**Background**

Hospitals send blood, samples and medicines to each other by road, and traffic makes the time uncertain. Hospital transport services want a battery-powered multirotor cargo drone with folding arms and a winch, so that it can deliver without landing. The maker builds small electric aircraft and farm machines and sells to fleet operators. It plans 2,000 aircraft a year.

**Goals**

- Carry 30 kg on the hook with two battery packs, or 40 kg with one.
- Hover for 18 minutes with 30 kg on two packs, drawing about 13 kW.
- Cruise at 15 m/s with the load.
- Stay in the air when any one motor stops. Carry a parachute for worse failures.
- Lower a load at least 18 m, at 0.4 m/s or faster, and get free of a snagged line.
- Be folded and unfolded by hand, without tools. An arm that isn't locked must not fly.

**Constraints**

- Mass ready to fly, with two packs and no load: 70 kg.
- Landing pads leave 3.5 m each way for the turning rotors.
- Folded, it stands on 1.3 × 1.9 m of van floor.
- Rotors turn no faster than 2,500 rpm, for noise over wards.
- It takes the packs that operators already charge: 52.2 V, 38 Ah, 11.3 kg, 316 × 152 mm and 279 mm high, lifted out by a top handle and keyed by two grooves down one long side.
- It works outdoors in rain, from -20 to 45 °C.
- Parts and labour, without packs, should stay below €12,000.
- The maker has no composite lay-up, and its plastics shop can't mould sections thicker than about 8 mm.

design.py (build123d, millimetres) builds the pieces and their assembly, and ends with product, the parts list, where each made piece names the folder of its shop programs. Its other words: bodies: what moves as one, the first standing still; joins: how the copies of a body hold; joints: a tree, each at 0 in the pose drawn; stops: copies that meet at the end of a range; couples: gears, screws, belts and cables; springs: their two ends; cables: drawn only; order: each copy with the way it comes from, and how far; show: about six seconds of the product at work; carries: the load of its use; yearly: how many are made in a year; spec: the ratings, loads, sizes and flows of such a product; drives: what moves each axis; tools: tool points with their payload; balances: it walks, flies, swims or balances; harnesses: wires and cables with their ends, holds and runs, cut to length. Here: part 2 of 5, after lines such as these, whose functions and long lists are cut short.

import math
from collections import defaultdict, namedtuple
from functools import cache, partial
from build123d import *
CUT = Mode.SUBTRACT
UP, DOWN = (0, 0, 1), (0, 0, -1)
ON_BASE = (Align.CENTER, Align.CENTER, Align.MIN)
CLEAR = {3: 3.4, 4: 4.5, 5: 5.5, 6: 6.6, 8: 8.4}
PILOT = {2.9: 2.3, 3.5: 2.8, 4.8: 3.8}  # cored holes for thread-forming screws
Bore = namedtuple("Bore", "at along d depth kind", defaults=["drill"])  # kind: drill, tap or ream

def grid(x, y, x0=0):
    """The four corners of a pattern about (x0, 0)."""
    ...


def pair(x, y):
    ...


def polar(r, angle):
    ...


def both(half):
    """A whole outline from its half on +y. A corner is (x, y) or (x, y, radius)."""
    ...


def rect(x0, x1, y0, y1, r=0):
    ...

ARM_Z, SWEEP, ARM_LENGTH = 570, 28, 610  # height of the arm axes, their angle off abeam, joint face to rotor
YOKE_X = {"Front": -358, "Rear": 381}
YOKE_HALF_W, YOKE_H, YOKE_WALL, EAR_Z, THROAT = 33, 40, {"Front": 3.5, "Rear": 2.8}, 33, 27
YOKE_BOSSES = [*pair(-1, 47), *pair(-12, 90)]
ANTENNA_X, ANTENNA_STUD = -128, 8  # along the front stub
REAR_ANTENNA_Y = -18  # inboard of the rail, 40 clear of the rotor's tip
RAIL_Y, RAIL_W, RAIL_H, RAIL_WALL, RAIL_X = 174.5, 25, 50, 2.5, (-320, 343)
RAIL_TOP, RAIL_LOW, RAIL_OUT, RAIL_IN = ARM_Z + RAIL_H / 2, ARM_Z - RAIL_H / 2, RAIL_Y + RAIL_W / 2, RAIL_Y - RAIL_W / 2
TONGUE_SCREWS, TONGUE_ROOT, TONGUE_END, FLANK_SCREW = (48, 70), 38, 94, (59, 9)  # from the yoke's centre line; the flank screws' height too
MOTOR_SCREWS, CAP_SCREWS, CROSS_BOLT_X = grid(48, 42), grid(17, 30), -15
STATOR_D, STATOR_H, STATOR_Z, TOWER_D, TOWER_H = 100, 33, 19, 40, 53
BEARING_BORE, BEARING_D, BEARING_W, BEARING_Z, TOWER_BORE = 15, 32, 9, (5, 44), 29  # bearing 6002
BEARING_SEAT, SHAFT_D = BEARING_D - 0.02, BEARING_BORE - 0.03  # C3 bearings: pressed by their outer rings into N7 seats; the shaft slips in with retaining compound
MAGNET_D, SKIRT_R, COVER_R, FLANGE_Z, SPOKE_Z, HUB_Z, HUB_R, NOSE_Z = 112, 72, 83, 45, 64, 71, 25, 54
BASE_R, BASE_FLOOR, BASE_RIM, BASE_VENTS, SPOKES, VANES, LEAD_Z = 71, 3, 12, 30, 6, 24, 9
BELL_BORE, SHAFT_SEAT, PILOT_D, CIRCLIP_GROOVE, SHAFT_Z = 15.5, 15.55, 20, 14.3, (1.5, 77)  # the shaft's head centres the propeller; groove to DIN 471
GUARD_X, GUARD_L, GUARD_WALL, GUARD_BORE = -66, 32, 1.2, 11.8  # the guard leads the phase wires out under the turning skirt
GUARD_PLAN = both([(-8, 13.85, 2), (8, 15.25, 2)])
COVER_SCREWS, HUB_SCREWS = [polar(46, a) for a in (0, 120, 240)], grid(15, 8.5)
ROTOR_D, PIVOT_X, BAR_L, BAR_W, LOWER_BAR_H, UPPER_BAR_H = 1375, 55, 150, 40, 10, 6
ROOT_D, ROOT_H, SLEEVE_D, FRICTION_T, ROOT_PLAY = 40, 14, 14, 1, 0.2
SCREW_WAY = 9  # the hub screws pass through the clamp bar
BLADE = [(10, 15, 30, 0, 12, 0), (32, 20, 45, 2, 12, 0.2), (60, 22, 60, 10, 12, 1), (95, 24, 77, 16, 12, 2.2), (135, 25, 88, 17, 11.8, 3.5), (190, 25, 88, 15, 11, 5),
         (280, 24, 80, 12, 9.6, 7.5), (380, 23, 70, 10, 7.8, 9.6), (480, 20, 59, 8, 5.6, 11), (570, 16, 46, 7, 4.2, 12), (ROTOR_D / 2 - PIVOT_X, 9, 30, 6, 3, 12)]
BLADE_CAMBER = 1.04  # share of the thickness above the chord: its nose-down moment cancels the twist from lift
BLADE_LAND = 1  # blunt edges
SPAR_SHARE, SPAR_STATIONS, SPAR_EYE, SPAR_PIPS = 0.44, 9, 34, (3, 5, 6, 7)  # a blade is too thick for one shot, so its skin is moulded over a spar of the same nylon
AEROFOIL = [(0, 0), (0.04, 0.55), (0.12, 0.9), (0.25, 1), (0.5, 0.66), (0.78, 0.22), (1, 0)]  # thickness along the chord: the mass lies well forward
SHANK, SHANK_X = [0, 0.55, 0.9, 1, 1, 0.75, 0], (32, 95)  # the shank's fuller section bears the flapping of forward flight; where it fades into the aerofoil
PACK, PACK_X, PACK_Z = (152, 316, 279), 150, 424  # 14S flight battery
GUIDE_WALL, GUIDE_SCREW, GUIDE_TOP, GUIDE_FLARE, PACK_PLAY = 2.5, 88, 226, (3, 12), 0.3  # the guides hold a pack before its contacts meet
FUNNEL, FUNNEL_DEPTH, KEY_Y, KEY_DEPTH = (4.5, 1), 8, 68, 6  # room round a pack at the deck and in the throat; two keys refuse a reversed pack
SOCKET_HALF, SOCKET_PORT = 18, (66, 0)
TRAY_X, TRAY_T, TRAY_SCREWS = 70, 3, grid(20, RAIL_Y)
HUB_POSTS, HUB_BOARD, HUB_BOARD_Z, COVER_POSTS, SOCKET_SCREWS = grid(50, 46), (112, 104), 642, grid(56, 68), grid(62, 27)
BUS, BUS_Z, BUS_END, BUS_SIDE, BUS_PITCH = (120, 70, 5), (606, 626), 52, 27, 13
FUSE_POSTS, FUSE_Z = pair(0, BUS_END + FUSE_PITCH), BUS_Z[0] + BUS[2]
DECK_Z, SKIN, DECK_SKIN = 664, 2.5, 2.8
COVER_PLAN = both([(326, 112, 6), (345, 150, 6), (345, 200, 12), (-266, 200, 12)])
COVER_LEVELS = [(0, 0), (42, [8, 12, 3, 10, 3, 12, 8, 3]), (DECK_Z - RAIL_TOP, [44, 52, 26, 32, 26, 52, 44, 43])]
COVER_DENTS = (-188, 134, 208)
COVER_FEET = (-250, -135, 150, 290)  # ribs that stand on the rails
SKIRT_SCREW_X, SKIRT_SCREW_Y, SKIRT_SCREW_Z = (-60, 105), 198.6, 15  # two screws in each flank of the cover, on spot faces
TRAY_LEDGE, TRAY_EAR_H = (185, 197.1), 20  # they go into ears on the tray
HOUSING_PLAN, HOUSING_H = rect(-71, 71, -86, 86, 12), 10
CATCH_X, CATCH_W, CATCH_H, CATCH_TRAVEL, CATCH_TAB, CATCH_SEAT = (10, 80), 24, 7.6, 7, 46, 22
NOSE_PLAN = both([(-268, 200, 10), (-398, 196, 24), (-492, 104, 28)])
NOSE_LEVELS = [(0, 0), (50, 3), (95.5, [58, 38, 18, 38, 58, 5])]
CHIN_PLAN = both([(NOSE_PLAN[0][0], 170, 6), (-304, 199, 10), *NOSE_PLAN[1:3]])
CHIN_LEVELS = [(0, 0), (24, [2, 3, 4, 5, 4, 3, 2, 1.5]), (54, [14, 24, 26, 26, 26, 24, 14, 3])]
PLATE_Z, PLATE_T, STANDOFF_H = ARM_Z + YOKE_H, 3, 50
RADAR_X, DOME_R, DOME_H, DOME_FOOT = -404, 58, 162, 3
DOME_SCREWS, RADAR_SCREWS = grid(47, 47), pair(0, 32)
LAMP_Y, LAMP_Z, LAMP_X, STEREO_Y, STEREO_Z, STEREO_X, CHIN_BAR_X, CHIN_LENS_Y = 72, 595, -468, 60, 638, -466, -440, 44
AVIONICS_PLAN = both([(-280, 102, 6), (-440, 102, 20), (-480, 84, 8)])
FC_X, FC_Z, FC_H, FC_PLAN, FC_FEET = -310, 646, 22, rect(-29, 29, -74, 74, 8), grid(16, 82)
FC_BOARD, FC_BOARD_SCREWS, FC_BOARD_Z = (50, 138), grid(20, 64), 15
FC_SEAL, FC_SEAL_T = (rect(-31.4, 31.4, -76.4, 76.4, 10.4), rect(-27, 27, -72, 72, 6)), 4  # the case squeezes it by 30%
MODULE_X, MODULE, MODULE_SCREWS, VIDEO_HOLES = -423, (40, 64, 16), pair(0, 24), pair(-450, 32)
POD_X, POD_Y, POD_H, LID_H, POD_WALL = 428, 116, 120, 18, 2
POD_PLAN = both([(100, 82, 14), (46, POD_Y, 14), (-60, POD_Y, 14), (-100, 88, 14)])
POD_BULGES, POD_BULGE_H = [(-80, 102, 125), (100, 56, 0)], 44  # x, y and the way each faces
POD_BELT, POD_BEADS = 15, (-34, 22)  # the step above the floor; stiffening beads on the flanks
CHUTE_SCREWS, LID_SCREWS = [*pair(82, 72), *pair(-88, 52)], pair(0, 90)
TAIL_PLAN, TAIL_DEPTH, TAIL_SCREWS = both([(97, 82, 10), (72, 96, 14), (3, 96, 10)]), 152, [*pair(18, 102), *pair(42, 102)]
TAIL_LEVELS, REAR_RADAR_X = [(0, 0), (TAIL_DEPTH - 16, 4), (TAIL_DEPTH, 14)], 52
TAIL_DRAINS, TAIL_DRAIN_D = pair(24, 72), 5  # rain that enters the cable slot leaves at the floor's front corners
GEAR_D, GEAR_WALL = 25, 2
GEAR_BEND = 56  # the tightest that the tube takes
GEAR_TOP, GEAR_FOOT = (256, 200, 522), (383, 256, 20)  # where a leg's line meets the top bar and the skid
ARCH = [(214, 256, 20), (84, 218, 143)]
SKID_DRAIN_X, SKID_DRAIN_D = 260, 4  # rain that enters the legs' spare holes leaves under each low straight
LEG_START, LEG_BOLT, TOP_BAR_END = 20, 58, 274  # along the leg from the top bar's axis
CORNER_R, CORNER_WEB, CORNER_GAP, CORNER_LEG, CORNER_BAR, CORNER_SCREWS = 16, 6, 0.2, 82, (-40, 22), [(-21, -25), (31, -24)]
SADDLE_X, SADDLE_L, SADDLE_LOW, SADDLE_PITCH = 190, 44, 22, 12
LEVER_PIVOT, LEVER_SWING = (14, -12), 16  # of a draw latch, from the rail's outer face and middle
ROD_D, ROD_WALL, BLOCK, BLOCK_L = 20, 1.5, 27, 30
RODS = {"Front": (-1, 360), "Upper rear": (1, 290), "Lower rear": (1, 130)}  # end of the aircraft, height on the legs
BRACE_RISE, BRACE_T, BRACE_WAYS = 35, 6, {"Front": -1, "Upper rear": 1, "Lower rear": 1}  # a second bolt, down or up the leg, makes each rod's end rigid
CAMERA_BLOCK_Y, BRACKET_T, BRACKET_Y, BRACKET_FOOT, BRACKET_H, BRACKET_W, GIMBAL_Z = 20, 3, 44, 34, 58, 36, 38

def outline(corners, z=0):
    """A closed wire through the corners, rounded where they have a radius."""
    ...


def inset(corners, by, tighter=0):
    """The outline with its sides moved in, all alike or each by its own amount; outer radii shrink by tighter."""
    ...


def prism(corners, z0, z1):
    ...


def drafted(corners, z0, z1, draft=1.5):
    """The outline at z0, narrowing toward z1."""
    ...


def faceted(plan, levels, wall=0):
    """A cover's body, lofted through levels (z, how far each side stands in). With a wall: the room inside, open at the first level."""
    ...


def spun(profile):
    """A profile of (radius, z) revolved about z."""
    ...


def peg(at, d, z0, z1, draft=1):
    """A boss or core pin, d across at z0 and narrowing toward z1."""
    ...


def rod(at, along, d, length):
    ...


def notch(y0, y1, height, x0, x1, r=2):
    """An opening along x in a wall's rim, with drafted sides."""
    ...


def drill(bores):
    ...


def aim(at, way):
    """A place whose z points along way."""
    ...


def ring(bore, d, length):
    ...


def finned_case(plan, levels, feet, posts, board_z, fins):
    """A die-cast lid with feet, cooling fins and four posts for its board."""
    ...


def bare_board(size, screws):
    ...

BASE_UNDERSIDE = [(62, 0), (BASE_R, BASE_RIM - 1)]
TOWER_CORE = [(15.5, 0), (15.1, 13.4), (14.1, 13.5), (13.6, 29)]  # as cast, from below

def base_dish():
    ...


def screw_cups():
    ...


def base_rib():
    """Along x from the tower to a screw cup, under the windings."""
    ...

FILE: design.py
def make_motor_base(as_cast=False):
    seat, waist, r = BEARING_SEAT / 2, TOWER_BORE / 2, TOWER_D / 2
    dish = [*BASE_UNDERSIDE, (BASE_R - 0.2, BASE_RIM + 1), (BASE_R - 2, BASE_RIM + 1), (61, BASE_FLOOR), (r + 3.6, BASE_FLOOR), (r + 2.4, BASE_FLOOR + 1.2), (r + 2, STATOR_Z)]
    if as_cast:
        tower = [(r + 1.95, STATOR_Z + 0.5), (r + 1, STATOR_Z + 0.5), (r + 0.4, TOWER_H + 0.5), (15.5, TOWER_H + 0.5), (15.1, 44.6), (14.1, 44.5), *TOWER_CORE[::-1]]
    else:
        low = BEARING_Z[0] + BEARING_W
        tower = [(r, STATOR_Z), (r, TOWER_H - 0.5), (r - 0.5, TOWER_H), (seat + 0.5, TOWER_H), (seat, TOWER_H - 0.5), (seat, BEARING_Z[1]), (waist, BEARING_Z[1]),
                 (waist, low), (seat, low), (seat, 0.5), (seat + 0.5, 0)]
    with BuildPart() as base:
        add(spun(dish + tower))
        cups = [math.degrees(math.atan2(y, x)) for x, y in MOTOR_SCREWS]
        with Locations([Rot(0, 0, a) for a in range(-156, 157, 360 // BASE_VENTS) if all(abs(a - cup) > 9 for cup in cups)]):  # air inlets round the rim
            add(drafted(rect(62.5, 68.5, -4, 4, 1.5), BASE_RIM + 2, -1, 3), mode=CUT)
        with PolarLocations(0, 3, -90, 270):
            add(drafted([(29, -8, 3), (54, -20, 4), (54, 20, 4), (29, 8, 3)], BASE_FLOOR + 1, -1, 5), mode=CUT)
        add(drafted(rect(-80, -58, -15, 15), BASE_RIM + 2, BASE_FLOOR + 1, 5), mode=CUT)  # phase leads
        add([cup - base_dish() for cup in screw_cups()])
        add([Rot(0, 0, cup) * base_rib() for cup in cups])
        add([peg(at, 9.4, BASE_FLOOR, BASE_RIM + 2, -2) for at in MOTOR_SCREWS] + [peg(at, 6, BASE_FLOOR, 0, 4) for at in MOTOR_SCREWS], mode=CUT)
    return base.part


def bell_underside(as_cast):
    r, top, bore = MAGNET_D / 2, STATOR_Z + STATOR_H, BELL_BORE / 2
    nose = [(bore - 0.5, NOSE_Z - 0.5), (10.35, NOSE_Z - 0.5)] if as_cast else [(bore, NOSE_Z + 0.5), (bore + 0.5, NOSE_Z)]
    seat = [(53.6, top - 0.5), (r - 1.2, top - 0.5), (r - 0.4, STATOR_Z)] if as_cast else [(r, top), (r, STATOR_Z + 0.4), (r + 0.4, STATOR_Z)]
    return [*nose, (10.4, NOSE_Z), (11.4, SPOKE_Z), (21, SPOKE_Z), (22, 59), (52, 59), (53.5, top), *seat, (r + 2.6, STATOR_Z)]


BELL_BORES = [Bore((*at, HUB_Z), DOWN, 5, HUB_Z - SPOKE_Z, "tap") for at in HUB_SCREWS] + [Bore((*at, SPOKE_Z), DOWN, 3, 5, "tap") for at in COVER_SCREWS]


def make_motor_bell(as_cast=False):
    r = MAGNET_D / 2
    top = [(r + 2, SPOKE_Z), (HUB_R + 0.3, SPOKE_Z), (HUB_R, HUB_Z)]
    hub = [(HUB_R - 0.05, HUB_Z + 0.5), (BELL_BORE / 2 - 1.1, HUB_Z + 0.5)] if as_cast else [(BELL_BORE / 2, HUB_Z)]
    with BuildPart() as bell:
        add(spun(bell_underside(as_cast) + top + hub))
        with PolarLocations(0, SPOKES, 180 / SPOKES):  # air windows between the spokes
            add(drafted(both([(62, 32), (27, 11.8, 3)]), SPOKE_Z + 1, NOSE_Z, 3), mode=CUT)
        if not as_cast:
            drill(BELL_BORES)
    return bell.part


def make_cooling_cover():
    """The fan's lid; its rim centres the shroud."""
    with BuildPart() as cover:
        add(spun([(HUB_R + 0.4, 0), (COVER_R - 2, 0), (COVER_R - 1.8, -6), (COVER_R, -6), (COVER_R - 0.3, 2, 1.5), (HUB_R + 0.5, 2)]))
        drill(Bore((*at, 0), UP, CLEAR[3], 2) for at in COVER_SCREWS)
    return cover.part


def make_fan_shroud():
    """Skirt, flange and vanes of the radial fan that draws air through the windings."""
    r, top = MAGNET_D / 2 + 3, FLANGE_Z + 2
    with BuildPart() as shroud:
        add(spun([(r, FLANGE_Z), (SKIRT_R - 2.3, FLANGE_Z), (SKIRT_R - 1.9, FLANGE_Z - 0.4), (SKIRT_R - 1.6, STATOR_Z), (SKIRT_R - 0.2, STATOR_Z),
                  (SKIRT_R + 0.1, FLANGE_Z - 0.4), (SKIRT_R + 0.5, FLANGE_Z), (COVER_R, FLANGE_Z), (COVER_R - 0.1, top), (r + 0.1, top)]))
        with PolarLocations(71, VANES):
            add(Rot(0, 0, 35) * drafted(rect(-11, 11.5, -0.85, 0.85), top - 0.5, SPOKE_Z, 0.6))
    return shroud.part


SHAFT_STEPS = [(SHAFT_D, NOSE_Z + 1), (SHAFT_SEAT, NOSE_Z + 2.5), (SHAFT_SEAT, HUB_Z), (PILOT_D - 0.03, HUB_Z)]  # diameter and z


def make_motor_shaft():
    r, head, (low, top), groove = SHAFT_D / 2, SHAFT_STEPS[-1][0] / 2, SHAFT_Z, BEARING_Z[0]
    with BuildPart() as shaft:
        add(spun([(0, low), (r - 0.5, low), (r, low + 0.5), (r, groove - 1.1), (CIRCLIP_GROOVE / 2, groove - 1.1), (CIRCLIP_GROOVE / 2, groove), (r, groove),
                  *((d / 2, z) for d, z in SHAFT_STEPS), (head, top - 1), (head - 1, top), (0, top)]))
    return shaft.part


GUARD_LEVELS = [(0, 0), (6, 0.15), (GUARD_L, [6, 0.6, 6, 0.6])]


def make_lead_guard():
    """Along z from its root in the base's notch; x points away from the mount."""
    with BuildPart() as guard:
        add(faceted(GUARD_PLAN, GUARD_LEVELS))
        add(faceted(GUARD_PLAN, GUARD_LEVELS, GUARD_WALL), mode=CUT)
        drill([Bore((0, 0, GUARD_L), DOWN, GUARD_BORE, GUARD_WALL)])
    return guard.part


def make_motor_stator():
    with BuildPart() as stator:
        Cylinder(31, STATOR_H, align=ON_BASE)
        add(spun([(STATOR_D / 2 - 2, 0), (STATOR_D / 2, 0), (STATOR_D / 2, STATOR_H), (STATOR_D / 2 - 2, STATOR_H)]))
        with PolarLocations(0, 18):  # wound teeth
            add(Plane.YZ * prism(rect(-4.8, 4.8, -4.5, STATOR_H + 4.5, 4), 30, STATOR_D / 2 - 1.8))
        add(prism(rect(-46, -34, -13, 13, 2), LEAD_Z - STATOR_Z - 4, -2))  # where the leads leave
        Cylinder(TOWER_D / 2 + 0.02, STATOR_H, align=ON_BASE, mode=CUT)
    return stator.part


def make_motor_rotor():
    with BuildPart() as rotor:
        with BuildSketch():
            Circle(MAGNET_D / 2 - 0.03)
            Circle(STATOR_D / 2 + 0.6, mode=CUT)
            with PolarLocations(STATOR_D / 2 + 1, 20):  # gaps between the magnets
                Rectangle(4.5, 2.5, mode=CUT)
        extrude(amount=STATOR_H)
    return rotor.part


# ======== Propeller ========

def clamp_bar(height, stock):
    """A forged bar, parted at half its height."""
    plan = rect(-BAR_L / 2, BAR_L / 2, -BAR_W / 2, BAR_W / 2, BAR_W / 2 - 1)
    add([drafted(plan, height / 2, height + stock, 5), drafted(plan, height / 2, -stock, 5)])


LOWER_BAR_BORES = [Bore((0, 0, LOWER_BAR_H), DOWN, PILOT_D, LOWER_BAR_H, "ream"), *(Bore((*at, LOWER_BAR_H), DOWN, CLEAR[5], LOWER_BAR_H) for at in HUB_SCREWS),
                   *(Bore((k * PIVOT_X, 0, LOWER_BAR_H), DOWN, 8, LOWER_BAR_H, "tap") for k in (-1, 1))]
UPPER_BAR_BORES = [Bore((k * PIVOT_X, 0, UPPER_BAR_H), DOWN, CLEAR[8], UPPER_BAR_H) for k in (-1, 1)] + [Bore((*at, UPPER_BAR_H), DOWN, SCREW_WAY, UPPER_BAR_H) for at in HUB_SCREWS]


def make_hub_bar(stock=0):
    with BuildPart() as bar:
        clamp_bar(LOWER_BAR_H, stock)
        if not stock:
            drill(LOWER_BAR_BORES)
    return bar.part


def make_clamp_bar(stock=0):
    with BuildPart() as bar:
        clamp_bar(UPPER_BAR_H, stock)
        add(drafted(rect(-42, 42, -13, 13, 9), UPPER_BAR_H + 2, UPPER_BAR_H - 2.5, 20), mode=CUT)
        fillet(bar.edges().filter_by_position(Axis.Z, UPPER_BAR_H - 2.6, UPPER_BAR_H - 2.4), 2)
        if not stock:
            drill(UPPER_BAR_BORES)
    return bar.part


SLEEVE_BORE, SLEEVE_H = 8.2, ROOT_H + 2 * FRICTION_T + ROOT_PLAY  # the bolt clamps the sleeve; an O-ring, squeezed 20%, sets the friction
ROOT_RING, RING_FLOOR = (22, 4), ROOT_H / 2 - 3
RING_GROOVE = [(10.6, ROOT_H), (11, RING_FLOOR, 0.8), (16.2, RING_FLOOR, 2), (16.6, ROOT_H)]  # in the top face only, as lift stretches the underside; well rounded toward the shank


def make_pivot_sleeve():
    with BuildPart() as sleeve:
        Cylinder(SLEEVE_D / 2 - 0.1, SLEEVE_H, align=ON_BASE)
        Cylinder(SLEEVE_BORE / 2, SLEEVE_H, align=ON_BASE, mode=CUT)
    return sleeve.part


def on_chord(station, hand, along, above):
    """A point of a blade section: along runs from 0 at the leading edge to 1 at the trailing edge."""
    x, lead, chord, pitch, _, rise = station
    y, (c, s) = lead - along * chord, polar(1, pitch)
    return Vector(x, hand * y * c, rise + y * s + above)


def camber(x):
    return min(0.5 + x / 400, BLADE_CAMBER)


def shank_share(x):
    return min(max((SHANK_X[1] - x) / (SHANK_X[1] - SHANK_X[0]), 0), 1)


def aerofoil(station, hand):
    full, above = station[4] - BLADE_LAND, camber(station[0])
    form = [(u, t + shank_share(station[0]) * (fuller - t)) for (u, t), fuller in zip(AEROFOIL, SHANK)]
    top, low = ([on_chord(station, hand, u, k * (BLADE_LAND / 2 + share * full * t)) for u, t in form] for k, share in ((1, above), (-1, 1 - above)))
    knots = [u ** 0.7 for u, _ in AEROFOIL]
    return Wire([Edge.make_spline(top, parameters=knots), Edge.make_line(top[-1], low[-1]), Edge.make_spline(low, parameters=knots), Edge.make_line(low[0], top[0])])


SPAR = [(x, lead - 3.4, chord * (0.28 + 0.03 * t + 0.16 * shank_share(x)), pitch + 2 * (camber(x) - 0.5), SPAR_SHARE * t, rise + (camber(x) - 0.5) * t / 2)
        for x, lead, chord, pitch, t, rise in BLADE[:SPAR_STATIONS]]


def root_eye(d, h):
    return spun([(0, -h / 2), (d / 2 - 0.2, -h / 2), (d / 2, 0), (d / 2 - 0.2, h / 2), (0, h / 2)]).rotate(Axis.Z, 180)


def blade_foil(hand):
    return Solid.make_loft([aerofoil(station, hand) for station in BLADE])


def spar_body(hand):
    """The strip and its eye, which has a flat for the gate."""
    eye = root_eye(SPAR_EYE, SPAR[0][4] + 0.2) & prism(rect(0.6 - SPAR_EYE / 2, SPAR_EYE, -SPAR_EYE, SPAR_EYE), -ROOT_H, ROOT_H)
    return [Solid.make_loft([aerofoil(station, hand) for station in SPAR], ruled=True), eye]


def spar_pips(hand):
    """They reach through the skin and centre the spar in the second mould."""
    return [Pos(*on_chord(SPAR[k], hand, 0.3, 0)) * spun([(0, -12), (1.6, -12), (2, 0), (1.6, 12), (0, 12)]) for k in SPAR_PIPS]


def blade_spar(hand):
    with BuildPart() as spar:
        add(spar_body(hand))
        add([pip & blade_foil(hand) for pip in spar_pips(hand)])
        Cylinder(SLEEVE_D / 2, ROOT_H, mode=CUT)
    return spar.part


def make_spar_ccw():
    return blade_spar(1)


def make_spar_cw():
    return blade_spar(-1)


def blade(hand, solid=False):
    with BuildPart() as piece:
        add([blade_foil(hand), root_eye(ROOT_D, ROOT_H)])
        Cylinder(SLEEVE_D / 2, ROOT_H, mode=CUT)
        add(spun(RING_GROOVE), mode=CUT)
        if not solid:
            add(spar_body(hand), mode=CUT)
            add(spar_pips(hand), mode=CUT)
    return piece.part


def make_blade_ccw():
    return blade(1)


def make_blade_cw():
    return blade(-1)


# ======== Middle bay ========

def flared(x, low, r):
    """A U that opens out at its top."""
    out, run = GUIDE_FLARE
    half = [(x, low, r), (x, GUIDE_TOP - run, 12), (x + out, GUIDE_TOP)]
    return [(-c[0], *c[1:]) for c in reversed(half)] + half


GUIDE_PLAN = flared(PACK[0] / 2 + PACK_PLAY + 2.6, -3, 4)


def make_battery_guide():
    """Hangs inside a rail; the pack's end slides down between its lips onto the ledge. y is up from the ledge."""
    room, screw_y, rib = flared(PACK[0] / 2 + PACK_PLAY, 0, 0.5), ARM_Z - PACK_Z, RAIL_IN - PACK[1] / 2 - PACK_PLAY
    with BuildPart() as guide:
        add(drafted(GUIDE_PLAN, 0, 22, 0.6))
        add(drafted(rect(-GUIDE_SCREW - 7, GUIDE_SCREW + 7, screw_y - 16, screw_y + 16, 5), 0, GUIDE_WALL))
        add(drafted(room, GUIDE_WALL, 23, -0.6), mode=CUT)
        add([Plane.YZ * prism([(-1, 1), (GUIDE_TOP - 1, 1), (GUIDE_TOP - 1, GUIDE_WALL), (GUIDE_TOP - GUIDE_FLARE[1], rib), (-1, rib)], x - 0.8, x + 0.8) for x in (-62, 62)])
        add([drafted(rect(k * 32 - 24, k * 32 + 24, 78, 116, 8), GUIDE_WALL + 1, -1, 3) for k in (-1, 1)], mode=CUT)
        drill(Bore((k * GUIDE_SCREW, screw_y, 0), UP, CLEAR[4], GUIDE_WALL) for k in (-1, 1))
    return guide.part


TRAY_POSTS = [(at, HUB_BOARD_Z - RAIL_TOP, 2.9) for at in HUB_POSTS] + [(at, DECK_Z - DECK_SKIN - RAIL_TOP, 3.5) for at in COVER_POSTS]


def tray_ears(wall=0):
    """The ears that take the cover's flank screws, or with a wall their cores."""
    spans = [sorted((k * (TRAY_LEDGE[0] + wall), k * (TRAY_LEDGE[1] - wall))) for k in (-1, 1)]
    return [drafted(rect(x - 4.7 + wall, x + 4.7 - wall, *span), -bool(wall), SKIRT_SCREW_Z - 3 if wall else TRAY_EAR_H, 4) for x in SKIRT_SCREW_X for span in spans]


def skirt_screw(x, side):
    return aim((x, side * SKIRT_SCREW_Y, SKIRT_SCREW_Z), (0, side, 0))


def ear_pilots(side):
    return [skirt_screw(x, side) * peg((0, 0), PILOT[2.9] + 0.15, 4, -13, 0.5) for x in SKIRT_SCREW_X]


def post_cores():
    return [peg(at, 4.4, h - 9, -1, -1.5) for at, h, _ in TRAY_POSTS] + tray_ears(2)


def make_power_tray(pilots=True):
    with BuildPart() as tray:
        add(drafted(both([(TRAY_X, 84, 6), (34, 130, 20), (34, RAIL_OUT - 1, 6), (-34, RAIL_OUT - 1, 6), (-34, 130, 20), (-TRAY_X, 84, 6)]), 0, TRAY_T))
        add([drafted(rect(x - 1.1, x + 1.1, -155, 155), 0, -10, 1) for x in (-28, 0, 28)])
        add([peg(at, 7.4, h, 1, -1.5) for at, h, _ in TRAY_POSTS])
        add([peg(at, 7.4, 0, -7) for at in SOCKET_SCREWS])
        add([peg(at, 11, FUSE_Z - RAIL_TOP, 1, -1) for at in FUSE_POSTS])
        for k in (-1, 1):  # a ribbed ledge along each rail
            add(drafted(rect(SKIRT_SCREW_X[0] - 8, SKIRT_SCREW_X[1] + 8, *sorted(k * y for y in TRAY_LEDGE), 2), 0, TRAY_T, 4))
            add(drafted(rect(*SKIRT_SCREW_X, k * sum(TRAY_LEDGE) / 2 - 1.2, k * sum(TRAY_LEDGE) / 2 + 1.2), 0, 12, 1))
        add(tray_ears())
        add(post_cores(), mode=CUT)
        if pilots:
            add(ear_pilots(1) + ear_pilots(-1), mode=CUT)
        drill(Bore((*at, FUSE_Z - RAIL_TOP), DOWN, 6, FUSE_Z - RAIL_TOP - TRAY_T) for at in FUSE_POSTS)
        drill(Bore((*at, h), DOWN, PILOT[d], 9) for at, h, d in TRAY_POSTS)
        drill(Bore((*at, TRAY_T), DOWN, PILOT[3.5], 10) for at in SOCKET_SCREWS)
        drill(Bore((*at, TRAY_T), DOWN, CLEAR[4], TRAY_T) for at in TRAY_SCREWS)
        add([drafted(rect(-22, -6, k * 140 - 20, k * 140 + 20, 6), TRAY_T + 1, -1, 3) for k in (-1, 1)], mode=CUT)  # winch cables
    return tray.part


BUS_ROW = [k * BUS_PITCH for k in range(-2, 3)]


def bus_bores(pole):
    """Ring terminals go on the edges that face the rails, the sockets under the other two. The plates lie crosswise."""
    ring_y, socket_x = (BUS_END, BUS_SIDE) if pole == "Plus" else (BUS_SIDE, BUS_END)
    return [Bore((x, k * ring_y, BUS[2]), DOWN, 5, BUS[2], "tap") for x in BUS_ROW for k in (-1, 1)] + [Bore((*at, BUS[2]), DOWN, CLEAR[5], BUS[2]) for at in grid(socket_x, 8)]


def bus_plate(pole, drilled):
    with BuildPart() as plate:
        with BuildSketch():
            RectangleRounded(*BUS[:2], 5, rotation=90 * (pole == "Plus"))
            RectangleRounded(72, 28, 8, rotation=90 * (pole == "Plus"), mode=CUT)
        extrude(amount=BUS[2])
        if drilled:
            drill(bus_bores(pole))
    return plate.part


def make_plus_bus_plate(drilled=True):
    return bus_plate("Plus", drilled)


def make_minus_bus_plate(drilled=True):
    return bus_plate("Minus", drilled)


def make_hub_board():
    return bare_board(HUB_BOARD, HUB_POSTS)


def cover_body(wall=0):
    """The top cover's outside with its finger dents, or the room under it."""
    dents = [drafted(rect(x - 12 - wall, x + 12 + wall, *sorted((k * (180 - wall), k * 220)), 3 + wall), 47 - wall, 75, -3) for x in COVER_DENTS for k in (-1, 1)]
    return faceted(COVER_PLAN, COVER_LEVELS, wall).cut(*dents)


def funnel(wall=0):
    """The rear bay's mouth, or with a wall its outside."""
    x, y, top = PACK[0] / 2, PACK[1] / 2, DECK_Z - RAIL_TOP
    bay = rect(PACK_X - x, PACK_X + x, -y, y, 8)
    return Solid.make_loft([outline(inset(bay, -room - wall, -room - wall), z) for room, z in zip(FUNNEL, (top, top - FUNNEL_DEPTH))], ruled=True)


def bay_wall():
    """Hangs from the funnel's throat and shuts the bus plates off from the bay; it carries the keys."""
    face, throat = PACK_X - PACK[0] / 2 - FUNNEL[1], DECK_Z - RAIL_TOP - FUNNEL_DEPTH
    wall = drafted(rect(face - 2.4, face, -138, 138), throat, TRAY_T + 1, 0.5) - notch(-SOCKET_HALF - 3, SOCKET_HALF + 3, BUS_Z[1] - RAIL_TOP + 1, 60, 80)
    return [wall, *(drafted(rect(face - 1.5, face + KEY_DEPTH, y - 1.1, y + 1.1), throat, throat - 40, 0.5) for y in (-KEY_Y, KEY_Y))]


def skirt_holes(side):
    return [skirt_screw(x, side) * spun([(0, -4), (1.7, -4), (1.7, 0), (3.2, 0), (3.4, 4), (0, 4)]) for x in SKIRT_SCREW_X]


def make_top_cover(holes=True):
    top = DECK_Z - RAIL_TOP
    with BuildPart() as cover:
        add(cover_body())
        add(cover_body(DECK_SKIN), mode=CUT)
        skin = cover_body(1)
        add([drafted(rect(x - 0.6, x + 0.6, *sorted((k * (RAIL_OUT - 3), k * 205))), 0, top, -0.5) & skin for x in COVER_FEET for k in (-1, 1)])
        with PolarLocations(0, 2):
            add([funnel(2.4), *bay_wall()])
            add(funnel(), mode=CUT)
        for k in (-1, 1):  # the harnesses pass along the rails
            add(notch(*sorted((k * 96, k * 188)), 30, -270, -250, 6), mode=CUT)
        add([notch(-POD_Y - 2, POD_Y + 2, 19, 316, 350), *(notch(y - 14, y + 14, 4, 338, 350) for y in (-RAIL_Y, RAIL_Y))], mode=CUT)  # tail plate, tongue roots
        drill(Bore((*at, top), DOWN, 4, DECK_SKIN) for at in COVER_POSTS)
        if holes:
            add(skirt_holes(1) + skirt_holes(-1), mode=CUT)
    return cover.part


HOUSING_LEVELS = [(0, 0), (3, 0.06), (HOUSING_H, [6, 1, 6, 1])]


def make_catch_housing():
    y = CATCH_W / 2 + 0.4
    with BuildPart() as housing:
        add(faceted(HOUSING_PLAN, HOUSING_LEVELS))
        add(faceted(HOUSING_PLAN, HOUSING_LEVELS, 2), mode=CUT)
        add([drafted(rect(-69.5, 69.5, k * (y + 0.9) - 0.8, k * (y + 0.9) + 0.8), HOUSING_H - 1, 0, 1) for k in (-1, 1)])  # guides
        add([peg(at, 8, HOUSING_H - 1, 0) for at in COVER_POSTS])
        add(drafted(rect(-75, 75, -y - 0.4, y + 0.4), -1, HOUSING_H - 2, 3), mode=CUT)
        with BuildSketch(Plane.XY.offset(HOUSING_H)), Locations([(k * (CATCH_TAB - CATCH_TRAVEL / 2), 0) for k in (-1, 1)]):
            Rectangle(3.1 + CATCH_TRAVEL, 19)
        extrude(amount=-2, mode=CUT)
        add([peg(at, 4.2, 0, HOUSING_H, 0.6) for at in COVER_POSTS], mode=CUT)
    return housing.part


def catch_core():
    side = [(CATCH_SEAT + 2, -1), (CATCH_X[1] - 3.4, -1), (CATCH_X[1] - 3.5, 0.2), (CATCH_X[1] - 8.4, CATCH_H - 2.5), (CATCH_SEAT + 2.2, CATCH_H - 2.5)]
    return Plane.XZ * prism(side, -CATCH_W, CATCH_W) & drafted(rect(0, 100, 2.5 - CATCH_W / 2, CATCH_W / 2 - 2.5), -1, CATCH_H, 1)


def make_battery_catch():
    """A falling pack pushes its ramp aside; it springs back over the pack's shoulder."""
    x0, x1 = CATCH_X
    with BuildPart() as catch:
        add(drafted(both([(x1, CATCH_W / 2), (CATCH_SEAT, CATCH_W / 2), (CATCH_SEAT - 2, 6.2), (x0, 6.2), (x0, 3.6), (CATCH_SEAT, 3.6)]), 0, CATCH_H, 0.6))
        add(Plane.XZ * prism([(x1 + 1, 0), (x1 + 1, CATCH_H + 1), (x1 - CATCH_H, CATCH_H + 1)], -CATCH_W, CATCH_W), mode=CUT)
        add(drafted(rect(CATCH_TAB - 1.5, CATCH_TAB + 1.5, -9, 9, 1), CATCH_H, CATCH_H + 9, 0.6))
        add(catch_core(), mode=CUT)
    return catch.part


CATCH_SPRING_D = 6.6


def make_catch_spring():
    return ring(CATCH_SPRING_D - 1.4, CATCH_SPRING_D, 2 * CATCH_SEAT)


def make_battery():
    shoulder, (x, y) = DECK_Z - PACK_Z - 0.2, (PACK[0] / 2, PACK[1] / 2)
    with BuildPart() as pack:
        add(prism(rect(-x, x, -y, y, 8), 0, shoulder))
        add(drafted(rect(14 - x, x - 14, 6 - y, y - 6, 16), shoulder, shoulder + 12, 35))
        add([drafted(rect(i - 15, i + 15, k - 24, k + 24, 7), shoulder, shoulder + 15, 12) for i, k in grid(x - 17, y - 26)])  # corner bumpers
        add([prism(rect(-40, 40, k * v - 2, k * v + 2), shoulder + 9, shoulder + 13) for v in range(44, 105, 12) for k in (-1, 1)], mode=CUT)
        arch = [(-66, shoulder), (-62, PACK[2] - 14, 10), (0, PACK[2] + 4, 120), (62, PACK[2] - 14, 10), (66, shoulder),
                (56, shoulder), (54, PACK[2] - 20, 4), (0, PACK[2] - 4, 110), (-54, PACK[2] - 20, 4), (-56, shoulder)]
        add(Plane.XZ * prism(arch, -14, 14))  # handle
        add(prism(rect(-x - 1, 12 - x, -16.2, 16.2), 0, BUS_Z[1] - PACK_Z - 3.98), mode=CUT)
        add([prism(rect(-x - 1, KEY_DEPTH - x, v - 3, v + 3), 0, shoulder) for v in (-KEY_Y, KEY_Y)], mode=CUT)
    return pack.part


def make_battery_socket():
    low, high, face = BUS_Z[0] - RAIL_TOP - TRAY_T, BUS_Z[1] - RAIL_TOP - TRAY_T, PACK_X - PACK[0] / 2
    with BuildPart() as socket:
        add(Plane.XZ * prism([(20, 0), (face - 2, 0), (face - 2, high), (42, high), (42, low), (20, low)], -SOCKET_HALF, SOCKET_HALF))
        add(prism(rect(55, 69, -33, 33, 4), 0, 4))
        add([prism(rect(face - 3, face + 8, y - 0.6, y + 0.6), 4, high - 7) for y in (-9.4, 0, 9.4)])  # plus, data and minus blades
        add([prism(rect(face - 3, face + 11, y - 1, y + 1), 2, high - 4) for y in (-14, -4.7, 4.7, 14)])  # insulating fins stand proud of them
        drill(Bore((*at, 4), DOWN, 4, 4) for at in SOCKET_SCREWS[2:])
        drill(SOCKET_BORES)
    return socket.part


SOCKET_BORES = [Bore((*at, z - RAIL_TOP - TRAY_T), DOWN, 5, 7.5, "tap") for x, z in zip((BUS_SIDE, BUS_END), BUS_Z) for at in pair(x, 8)]


# ======== Nose ========

def nose_eyes():
    """Openings for the two lamps and the forward stereo pair."""
    front = Plane.YZ.offset(NOSE_PLAN[2][0] - 8)
    lamps = [front * drafted(rect(y - 25, y + 25, LAMP_Z - ARM_Z - 13, LAMP_Z - ARM_Z + 13, 12), 0, 18, 1) for y in (-LAMP_Y, LAMP_Y)]
    return lamps + [front * peg((y, STEREO_Z - ARM_Z), 17, 0, 40, 1) for y in (-STEREO_Y, STEREO_Y)]


def nose_notches(height):
    """Openings for the front yoke, its antenna leads and the rails."""
    x = YOKE_X["Front"]
    yoke = [Rot(0, 0, 90) * notch(-x - 37, -x + 37, height, *sorted((k * 150, k * 210)), 4) for k in (-1, 1)]
    return yoke + [notch(*sorted((k * 158, k * 190)), RAIL_H / 2 + 7, -300, -262) for k in (-1, 1)]


def make_nose_shell(eyes=True):
    top = NOSE_LEVELS[-1][0]
    with BuildPart() as shell:
        add(faceted(NOSE_PLAN, NOSE_LEVELS))
        add(faceted(NOSE_PLAN, NOSE_LEVELS, SKIN), mode=CUT)
        add(nose_notches(YOKE_H + 8)[:2], mode=CUT)
        add([notch(*sorted((k * 96, k * 190)), 48, -278, -262, 6) for k in (-1, 1)], mode=CUT)
        if eyes:
            add(nose_eyes(), mode=CUT)
        with BuildSketch(Plane.XY.offset(top)):
            with Locations((FC_X, 0)):  # the flight computer's fins stand in the open
                RectangleRounded(59, 149, 8.5)
            with Locations((RADAR_X, 0)):
                Circle(14)
                with Locations(DOME_SCREWS + RADAR_SCREWS):
                    Circle(CLEAR[4] / 2)
        extrude(amount=-SKIN, mode=CUT)
    return shell.part


CHIN_SCREWS = [(YOKE_X["Front"] - x, y) for x, y in YOKE_BOSSES]


def make_chin_shell():
    """Drawn with its floor up."""
    floor = CHIN_LEVELS[-1][0]
    with BuildPart() as shell:
        add(faceted(CHIN_PLAN, CHIN_LEVELS))
        add(faceted(CHIN_PLAN, CHIN_LEVELS, SKIN), mode=CUT)
        add(nose_notches(YOKE_H + 8), mode=CUT)
        add(notch(-12, 12, 16, -276, -262, 6), mode=CUT)  # camera cable
        add([peg(at, 9, floor - 1, YOKE_H) for at in CHIN_SCREWS])
        add([peg(at, 4.8, YOKE_H, floor, 0.6) for at in CHIN_SCREWS], mode=CUT)
        with BuildSketch(Plane.XY.offset(floor)), Locations((CHIN_BAR_X, 0)):
            SlotOverall(38, 16, rotation=90)
            with Locations(MODULE_SCREWS):
                Circle(CLEAR[3] / 2)
        extrude(amount=-SKIN, mode=CUT)
    return shell.part


DOME_PLAN = both([(DOME_R + 6, 26, 6), (22, DOME_R - 1, 10), (-DOME_R, DOME_R - 1, DOME_R - 8)])
DOME_LEVELS = [(0, 0), (DOME_H - 4, 3), (DOME_H, 5)]


def dome_eye(side):
    return aim((10, side * 70, DOME_H - 16), (0, -side, 0)) * peg((0, 0), 12, 0, 22, 1.5)


def make_radar_dome(eyes=True):
    with BuildPart() as dome:
        add(faceted(DOME_PLAN, DOME_LEVELS))
        with PolarLocations(0, 2, 45, 180):
            add(drafted(rect(-73, 73, -7, 7, 6), 0, DOME_FOOT))
        add(faceted(DOME_PLAN, DOME_LEVELS, 2), mode=CUT)
        if eyes:
            add([dome_eye(1), dome_eye(-1)], mode=CUT)
        drill(Bore((*at, 0), UP, CLEAR[4], DOME_FOOT) for at in DOME_SCREWS)
    return dome.part


AVIONICS_BORES = [Bore((*at, PLATE_T), DOWN, 3, PLATE_T, "tap") for at in [(FC_X + x, y) for x, y in FC_FEET]]
LAMP_SCREWS = [(-6, 0), (6, 0)]


def make_avionics_plate(drilled=True):
    with BuildPart() as plate:
        with BuildSketch():
            add(Face(outline(AVIONICS_PLAN)))
            with Locations(CHIN_SCREWS + [(RADAR_X + x, y) for x, y in DOME_SCREWS[:2]]):
                Circle(CLEAR[4] / 2, mode=CUT)
            with Locations(Pos(MODULE_X, 0), Pos(MODULE_X, 0) * Rot(0, 0, 90), Pos(STEREO_X, 0)), Locations(MODULE_SCREWS):
                Circle(CLEAR[3] / 2, mode=CUT)
            with Locations(pair(LAMP_X, LAMP_Y)), Locations(LAMP_SCREWS):
                Circle(CLEAR[3] / 2, mode=CUT)
            with Locations(VIDEO_HOLES):
                Circle(5, mode=CUT)
            with Locations((FC_X + 6, 0)):
                RectangleRounded(40, 136, 8, mode=CUT)
            with Locations(pair(-418, 74)):
                RectangleRounded(44, 36, 8, mode=CUT)
        extrude(amount=PLATE_T)
        if drilled:
            drill(AVIONICS_BORES)
    return plate.part


FC_LEVELS = [(0, 0), (FC_H - 3, 0.8), (FC_H, 3)]
FC_CASE_BORES = [Bore((*at, FC_BOARD_Z), UP, 3, FC_H - FC_BOARD_Z, "tap") for at in FC_BOARD_SCREWS] + [Bore((*at, 0), UP, CLEAR[3], 2.5) for at in FC_FEET]


def make_flight_computer_case(as_cast=False):
    with BuildPart() as case:
        feet = [rect(x - 6, x + 6, -y - 6, y + 6, 5) for x, y in FC_FEET[1::2]]
        finned_case(FC_PLAN, FC_LEVELS, feet, FC_BOARD_SCREWS, FC_BOARD_Z, [rect(-23, 23, y - 1.1, y + 1.1) for y in range(-56, 57, 8)])
        if not as_cast:
            drill(FC_CASE_BORES)
    return case.part


def make_computer_seal():
    with BuildPart() as seal:
        add(prism(FC_SEAL[0], 0, FC_SEAL_T))
        add(prism(FC_SEAL[1], 0, FC_SEAL_T), mode=CUT)
    return seal.part


def make_flight_board():
    return bare_board(FC_BOARD, FC_BOARD_SCREWS)


RADAR_BORES = [Bore((*at, 0), UP, 4, 8, "tap") for at in RADAR_SCREWS]
MODULE_BORES = [Bore((*at, 0), UP, 3, 7, "tap") for at in MODULE_SCREWS]
LAMP_BORES = [Bore((*at, PLATE_Z - LAMP_Z), DOWN, 3, 7, "tap") for at in LAMP_SCREWS]

def make_front_radar():
    with BuildPart() as radar:
        Cylinder(42, 26, align=ON_BASE)
        add(prism(rect(-11, 11, -38, 38, 4), 26, DOME_H - 26))  # antenna array
        add(prism(rect(-8, 22, -44, 44, 6), DOME_H - 26, DOME_H - 7))
        add(rod((10, -48, DOME_H - 16), (0, 1, 0), 10, 96))  # side cameras
        drill(RADAR_BORES)
    return radar.part


def make_rear_radar():
    with BuildPart() as radar:
        add(prism(rect(-14, 14, -42, 42, 6), 0, 70))
        add(rod((0, -66, 96), (0, 1, 0), 68, 132))
        drill(RADAR_BORES)
    return radar.part


def make_module():
    with BuildPart() as module:
        with BuildSketch():
            RectangleRounded(*MODULE[:2], 3)
        extrude(amount=MODULE[2])
        drill(MODULE_BORES)
    return module.part


def make_front_stereo_camera():
    z = STEREO_Z - PLATE_Z - PLATE_T
    with BuildPart() as camera:
        Box(14, 64, z, align=ON_BASE)
        add(Plane.YZ * prism(rect(-STEREO_Y - 9, STEREO_Y + 9, z - 9, z + 9, 4), -7, 7))
        add([rod((0, y, z), (-1, 0, 0), 16, 10) for y in (-STEREO_Y, STEREO_Y)])
        add([rod((-10, y, z), (1, 0, 0), 9, 1) for y in (-STEREO_Y, STEREO_Y)], mode=CUT)
        drill(MODULE_BORES)
    return camera.part


def make_lower_stereo_camera():
    with BuildPart() as camera:
        add(drafted(rect(-15, 15, -62, 62, 10), 0, 14, 10))
        add([peg((0, y), 14, 14, 17, 10) for y in (-CHIN_LENS_Y, CHIN_LENS_Y)])
        drill(MODULE_BORES)
    return camera.part


def make_lamp():
    with BuildPart() as lamp:
        Box(22, 46, 2 * (PLATE_Z - LAMP_Z))
        add(Plane.YZ * prism(rect(-24, 24, -12, 12, 11.5), -17, -11))
        add([rod((-17, y, 0), (1, 0, 0), 17, 2) for y in (-11, 11)], mode=CUT)
        drill(LAMP_BORES)
    return lamp.part


def make_rtk_antenna():
    with BuildPart() as antenna:
        add(spun([(0, -ANTENNA_STUD), (4, -ANTENNA_STUD), (4, 0), (25, 0), (22, 42, 3), (16.5, 45), (15, 90, 4), (0, 90)]))
    return antenna.part


def make_front_antenna():
    with BuildPart() as antenna:
        add(spun([(0, -ANTENNA_STUD), (4, -ANTENNA_STUD), (4, 0), (10, 0), (10, 9), (7, 12), (7, 48), (9, 51), (9, 72, 3), (0, 72)]))
    return antenna.part


def make_rear_antenna():
    x = (TONGUE_SCREWS[1] - TONGUE_SCREWS[0]) / 2
    with BuildPart() as antenna:
        add(prism(rect(-19, 19, REAR_ANTENNA_Y - 16, 8, 7), -3, 0))
        add(Pos(0, REAR_ANTENNA_Y) * spun([(0, -3), (15, -3), (14, -62), (12, -65), (12, -84, 4), (0, -84)]))
        drill(Bore((k * x, 0, 0), DOWN, CLEAR[5], 3) for k in (-1, 1))
    return antenna.part


def make_standoff(stud):
    with BuildPart() as standoff:
        with BuildSketch():
            RegularPolygon(4, 6, major_radius=False)
        extrude(amount=STANDOFF_H)
        add(rod((0, 0, 0), DOWN, 4, stud))
        drill([Bore((0, 0, STANDOFF_H), DOWN, 4, 10)])
    return standoff.part


DAMPER_H = FC_Z - PLATE_Z - PLATE_T


def make_damper():
    with BuildPart() as damper:
        add(spun([(0, -PLATE_T), (1.5, -PLATE_T), (1.5, 0), (7.5, 0), (7.5, 4), (6, DAMPER_H / 2, 20), (7.5, DAMPER_H - 4), (7.5, DAMPER_H), (1.5, DAMPER_H), (1.5, DAMPER_H - 7), (0, DAMPER_H - 7)]))
    return damper.part


# ======== Tail ========

TAIL_PLATE_SCREWS = [(YOKE_X["Rear"] + x - POD_X, y) for x, y in YOKE_BOSSES]
REAR_RADAR_SCREWS = [(REAR_RADAR_X + x, y) for x, y in RADAR_SCREWS]
TAIL_BORES = [Bore((*at, PLATE_T), DOWN, 3, PLATE_T, "tap") for at in TAIL_SCREWS]
BRIDLE_Y, BRIDLE_D = 41, 6
BRIDLE_HOLES = grid(YOKE_HALF_W + 5, BRIDLE_Y, YOKE_X["Rear"] - POD_X)
CHUTE_PLUG, MODEM_AT = (40, -72), (44, 67)
MODEM_SCREWS = [(MODEM_AT[0] + y, MODEM_AT[1] + x) for x, y in MODULE_SCREWS]
TAIL_HEADS = TAIL_PLATE_SCREWS + REAR_RADAR_SCREWS + MODEM_SCREWS


def make_tail_plate(drilled=True):
    with BuildPart() as plate:
        with BuildSketch():
            add(Face(outline(inset(POD_PLAN, 3))))
            with Locations(TAIL_PLATE_SCREWS + REAR_RADAR_SCREWS):
                Circle(CLEAR[4] / 2, mode=CUT)
            with Locations(CHUTE_SCREWS):
                Circle(CLEAR[5] / 2, mode=CUT)
            with Locations(MODEM_SCREWS):
                Circle(CLEAR[3] / 2, mode=CUT)
            with Locations(BRIDLE_HOLES[:2]):
                Circle(BRIDLE_D / 2 + 1, mode=CUT)
            with Locations(CHUTE_PLUG):
                Circle(11, mode=CUT)
            with Locations((-13, 0)):
                RectangleRounded(32, 180, 12, mode=CUT)
        extrude(amount=PLATE_T)
        if drilled:
            drill(TAIL_BORES)
    return plate.part


POD_LEVELS, LID_LEVELS = [(0, 0), (POD_H - POD_BELT - 1.5, 2.1), (POD_H - POD_BELT, 3.6), (POD_H, 3.9)], [(0, 0), (5, 0.3), (LID_H, 16)]


def pod_body(levels, wall=0):
    """The outside of the pod or its lid, with a bulge over each of the pack's catches, or the room in it."""
    height = min(POD_BULGE_H, levels[-1][0] - 6)
    bulge = faceted(rect(-16, 8, -11, 11, 3), [(0, 0), (height - 6, 0.6), (height, [1, 6, 1, 1])], wall)
    return faceted(POD_PLAN, levels, wall).fuse(*(Pos(x, k * y) * Rot(0, 0, k * angle) * bulge for x, y, angle in POD_BULGES for k in (-1, 1)))


def make_parachute_pod():
    """Drawn with its floor up."""
    with BuildPart() as pod:
        add(pod_body(POD_LEVELS))
        add([drafted(rect(x - 3.4, x + 3.4, -POD_Y - 1.2, POD_Y + 1.2), 0, POD_H - POD_BELT - 3, 1.2) for x in POD_BEADS])
        add(pod_body(POD_LEVELS, POD_WALL), mode=CUT)
        with BuildSketch(Plane.XY.offset(POD_H)):
            with Locations([(x, -y) for x, y in TAIL_HEADS + BRIDLE_HOLES]):
                Circle(5)
            with Locations(CHUTE_SCREWS + TAIL_SCREWS):
                Circle(CLEAR[5] / 2)
            with Locations((CHUTE_PLUG[0], -CHUTE_PLUG[1])):
                Circle(11)
        extrude(amount=-POD_WALL, mode=CUT)
    return pod.part


def make_pod_lid():
    with BuildPart() as lid:
        add(pod_body(LID_LEVELS))
        add(pod_body(LID_LEVELS, POD_WALL), mode=CUT)
        drill(Bore((*at, LID_H), DOWN, CLEAR[3], POD_WALL) for at in LID_SCREWS)
    return lid.part


def make_tail_cover():
    """The rear radar's dome, drawn with its floor up."""
    with BuildPart() as cover:
        add(faceted(TAIL_PLAN, TAIL_LEVELS))
        add([drafted(rect(x - 10, x + 10, -y - 6, y + 6, 5), 0, PLATE_T) for x, y in TAIL_SCREWS[1::2]])
        add(faceted(TAIL_PLAN, TAIL_LEVELS, POD_WALL), mode=CUT)
        add(notch(-14, 14, 100, -2, 12, 6), mode=CUT)  # cable slot
        drill(Bore((*at, 0), UP, CLEAR[3], PLATE_T) for at in TAIL_SCREWS)
        drill(Bore((*at, TAIL_DEPTH), DOWN, TAIL_DRAIN_D, POD_WALL) for at in TAIL_DRAINS)
    return cover.part


CHUTE_H = POD_H + LID_H - 2 * POD_WALL
CHUTE_BORES = [Bore((*at, 0), UP, 5, 11, "tap") for at in CHUTE_SCREWS] + [Bore((*at, CHUTE_H), DOWN, 3, 8, "tap") for at in LID_SCREWS]


def make_parachute():
    with BuildPart() as chute:
        add(prism(inset(POD_PLAN, 7), 0, POD_H - 2))
        add([peg(at, 12, POD_H - 2, CHUTE_H, 0) for at in LID_SCREWS])
        drill(Bore((*at, 0), UP, 10, 2) for at in TAIL_HEADS)
        drill(CHUTE_BORES)
    return chute.part


# ======== Landing gear ========

LEG = (Vector(GEAR_FOOT) - Vector(GEAR_TOP)).normalized()
LEG_RAKE = math.degrees(math.asin(LEG.X))  # in the plane of a gear side
GEAR_NORMAL = Vector(0, -LEG.Z, LEG.Y).normalized()
ROD_NORMAL = Vector(-LEG.Z, 0, LEG.X).normalized()


def on_leg(z):
    return Vector(GEAR_TOP) + LEG * ((z - GEAR_TOP[2]) / LEG.Z)


def fore_aft(v, k):
    return Vector(k * v.X, v.Y, v.Z)


def skid_points():
    half = [Vector(GEAR_TOP) + LEG * LEG_START, Vector(GEAR_FOOT), *map(Vector, ARCH)]
    return half + [fore_aft(p, -1) for p in reversed(half)]


def skid_bores():
    """Both legs have every hole, so that the skid serves on either side."""
    heights = sorted({z + k * BRACE_RISE for name, (_, z) in RODS.items() for k in (0, BRACE_WAYS[name])})
    holes = [(Vector(GEAR_TOP) + LEG * LEG_BOLT, GEAR_NORMAL)] + [(on_leg(z), ROD_NORMAL) for z in heights]
    drains = [Bore((k * SKID_DRAIN_X, GEAR_FOOT[1], GEAR_FOOT[2] - GEAR_D / 2), UP, SKID_DRAIN_D, 2 * GEAR_WALL) for k in (-1, 1)]
    return [Bore(tuple(fore_aft(at + n * (GEAR_D / 2), k)), tuple(fore_aft(-n, k)), CLEAR[5], GEAR_D) for at, n in holes for k in (-1, 1)] + drains


def make_skid():
    points = skid_points()
    with BuildPart() as skid:
        with BuildLine() as path:
            FilletPolyline(*points, radius=GEAR_BEND)
        with BuildSketch(Plane(points[0], z_dir=LEG)):
            Circle(GEAR_D / 2)
            Circle(GEAR_D / 2 - GEAR_WALL, mode=CUT)
        sweep(path=path.wire())
        drill(skid_bores())
    return skid.part


def cross_tube(d, wall, half, bores):
    with BuildPart() as tube:
        with BuildSketch(Plane.YZ):
            Circle(d / 2)
            Circle(d / 2 - wall, mode=CUT)
        extrude(amount=half, both=True)
        drill(bores)
    return tube.part


TOP_BAR_BORES = [Bore((k * SADDLE_X, GEAR_D / 2, 0), (0, -1, 0), CLEAR[4], GEAR_D) for k in (-1, 1)]


def make_top_bar():
    return cross_tube(GEAR_D, GEAR_WALL, TOP_BAR_END, TOP_BAR_BORES)


def rod_blocks(name):
    y = on_leg(RODS[name][1]).Y
    return [-y, y] + [-CAMERA_BLOCK_Y, CAMERA_BLOCK_Y] * (name == "Front")


def rod_half(name):
    return round(rod_blocks(name)[1]) + BLOCK_L / 2 + 2


def rod_bores(name):
    return [Bore((x, 0, ROD_D / 2), DOWN, CLEAR[5], ROD_D) for x in rod_blocks(name)]


def make_front_rod():
    return cross_tube(ROD_D, ROD_WALL, rod_half("Front"), rod_bores("Front"))


def make_upper_rear_rod():
    return cross_tube(ROD_D, ROD_WALL, rod_half("Upper rear"), rod_bores("Upper rear"))


def make_lower_rear_rod():
    return cross_tube(ROD_D, ROD_WALL, rod_half("Lower rear"), rod_bores("Lower rear"))


def block_section():
    with BuildSketch() as section:
        RectangleRounded(BLOCK - 1, BLOCK, 7)
        Circle(ROD_D / 2 + 0.15, mode=CUT)
    return section.sketch


BLOCK_BORES = [Bore((0, 0, BLOCK / 2), DOWN, CLEAR[5], BLOCK)]


def make_rod_block():
    with BuildPart() as block:
        extrude(Plane.YZ * block_section(), BLOCK_L / 2, both=True)
        drill(BLOCK_BORES)
    return block.part


BRACE_REACH, BRACE_SPLAY = BRACE_RISE * math.hypot(LEG.X, LEG.Z) / -LEG.Z, BRACE_RISE * LEG.Y / -LEG.Z


def brace_section():
    y, z = (BLOCK - 1) / 2, BLOCK / 2
    with BuildSketch() as section:
        add(Face(outline([(-y, -z, 2), (BRACE_REACH + 9, -z, 1), (BRACE_REACH + 9, BRACE_T - z, 2), (y, BRACE_T - z, 6), (y, z, 7), (-y, z, 7)])))
        Circle(ROD_D / 2 + 0.15, mode=CUT)
    return section.sketch


def brace_bores(hand):
    return [*BLOCK_BORES, Bore((hand * BRACE_SPLAY, BRACE_REACH, BRACE_T - BLOCK / 2), DOWN, CLEAR[5], BRACE_T)]


def rod_brace(hand):
    with BuildPart() as brace:
        extrude(Plane.YZ * brace_section(), BLOCK_L / 2, both=True)
        drill(brace_bores(hand))
    return brace.part


def make_right_rod_brace():
    return rod_brace(1)


def make_left_rod_brace():
    return rod_brace(-1)


def corner_bolt(hand):
    x, y = polar(LEG_BOLT, LEG_RAKE - 90)
    return (hand * x, y)


def corner_bores(hand):
    web = (5, CORNER_WEB, "tap") if hand > 0 else (CLEAR[5], CORNER_WEB)
    return [Bore((hand * x, y, CORNER_WEB), DOWN, *web) for x, y in CORNER_SCREWS] + [Bore((*corner_bolt(hand), CORNER_R + 1), DOWN, CLEAR[5], 6)]


def corner_body(hand):
    """Two half sleeves and the gusset between them."""
    (x0, x1), r = CORNER_BAR, CORNER_R
    levels = [(CORNER_GAP, 0), (7, 0.4), (r, [8.5, 0.9, 8.5, 0.9])]
    bar = faceted(rect(*sorted((hand * x0, hand * x1)), -r, r, 1.5), levels)
    leg = Rot(0, 0, hand * LEG_RAKE - 90) * faceted(rect(0, CORNER_LEG, -r, r, 1.5), levels)
    web = drafted([(hand * x, y, 4) for x, y in [(x0 + 2, -8), (x0 + 2, -24), (6, -66), (30, -58), (40, -20), (18, -8)]], CORNER_GAP, CORNER_WEB, 3)
    return bar.fuse(leg, web, peg(corner_bolt(hand), 12, r - 2, r + 1, 5))


def corner_shell(hand, as_cast):
    with BuildPart() as shell:
        add(corner_body(hand))
        Cylinder(GEAR_D / 2, 120, rotation=(0, 90, 0), mode=CUT)
        add(rod((0, 0, 0), (*corner_bolt(hand), 0), GEAR_D, CORNER_LEG + 5), mode=CUT)
        if not as_cast:
            drill(corner_bores(hand))
    return shell.part


def make_tapped_corner_shell(as_cast=False):
    return corner_shell(1, as_cast)


def make_plain_corner_shell(as_cast=False):
    return corner_shell(-1, as_cast)


SADDLE_TOP, SADDLE_SCREW_Y = RAIL_LOW - GEAR_TOP[2], RAIL_Y - GEAR_TOP[1]
SADDLE_BORES = [*(Bore((k * SADDLE_PITCH, SADDLE_SCREW_Y, SADDLE_TOP), DOWN, CLEAR[5], 6) for k in (-1, 1)),
                *(Bore((k * SADDLE_PITCH, 0, -SADDLE_LOW), UP, 5, 11, "tap") for k in (-1, 1)),
                Bore((0, 17, 0), (0, -1, 0), CLEAR[4], 6), Bore((0, -17, 0), (0, 1, 0), 4, 6, "tap")]


def saddle_section():
    top = SADDLE_TOP
    with BuildSketch() as section:
        add(Face(outline([(-36, top, 1), (-36, top - 6, 1), (-17, top - 6, 2), (-17, -12, 4), (-8, -SADDLE_LOW, 2), (8, -SADDLE_LOW, 2), (17, -12, 4), (17, 9, 5), (8, top - 6.5, 3),
                          (-2, top - 6.5, 0.5), (-2, top - 3, 0.5), (3, top - 3, 0.5), (3, top, 0.5)])))
        Circle(GEAR_D / 2 + 0.15, mode=CUT)
    return section.sketch


def make_gear_saddle():
    with BuildPart() as saddle:
        extrude(Plane.YZ * saddle_section(), SADDLE_L / 2, both=True)
        drill(SADDLE_BORES)
    return saddle.part


def make_draw_latch():
    """Its base, on the rail's outer face."""
    y, z = LEVER_PIVOT
    with BuildPart() as latch:
        add(Plane.XZ * prism(rect(-17, 17, -23, 23, 3), -3, 0))
        add([Plane.YZ * prism([(2, z - 4), (y + 4, z - 4, 3.9), (y + 4, z + 4, 3.9), (2, z + 4)], -5, 5), rod((-17, y, z), (1, 0, 0), 4, 34)])
        drill(Bore((k * SADDLE_PITCH, 0, 0), (0, 1, 0), CLEAR[4], 3) for k in (-1, 1))
    return latch.part
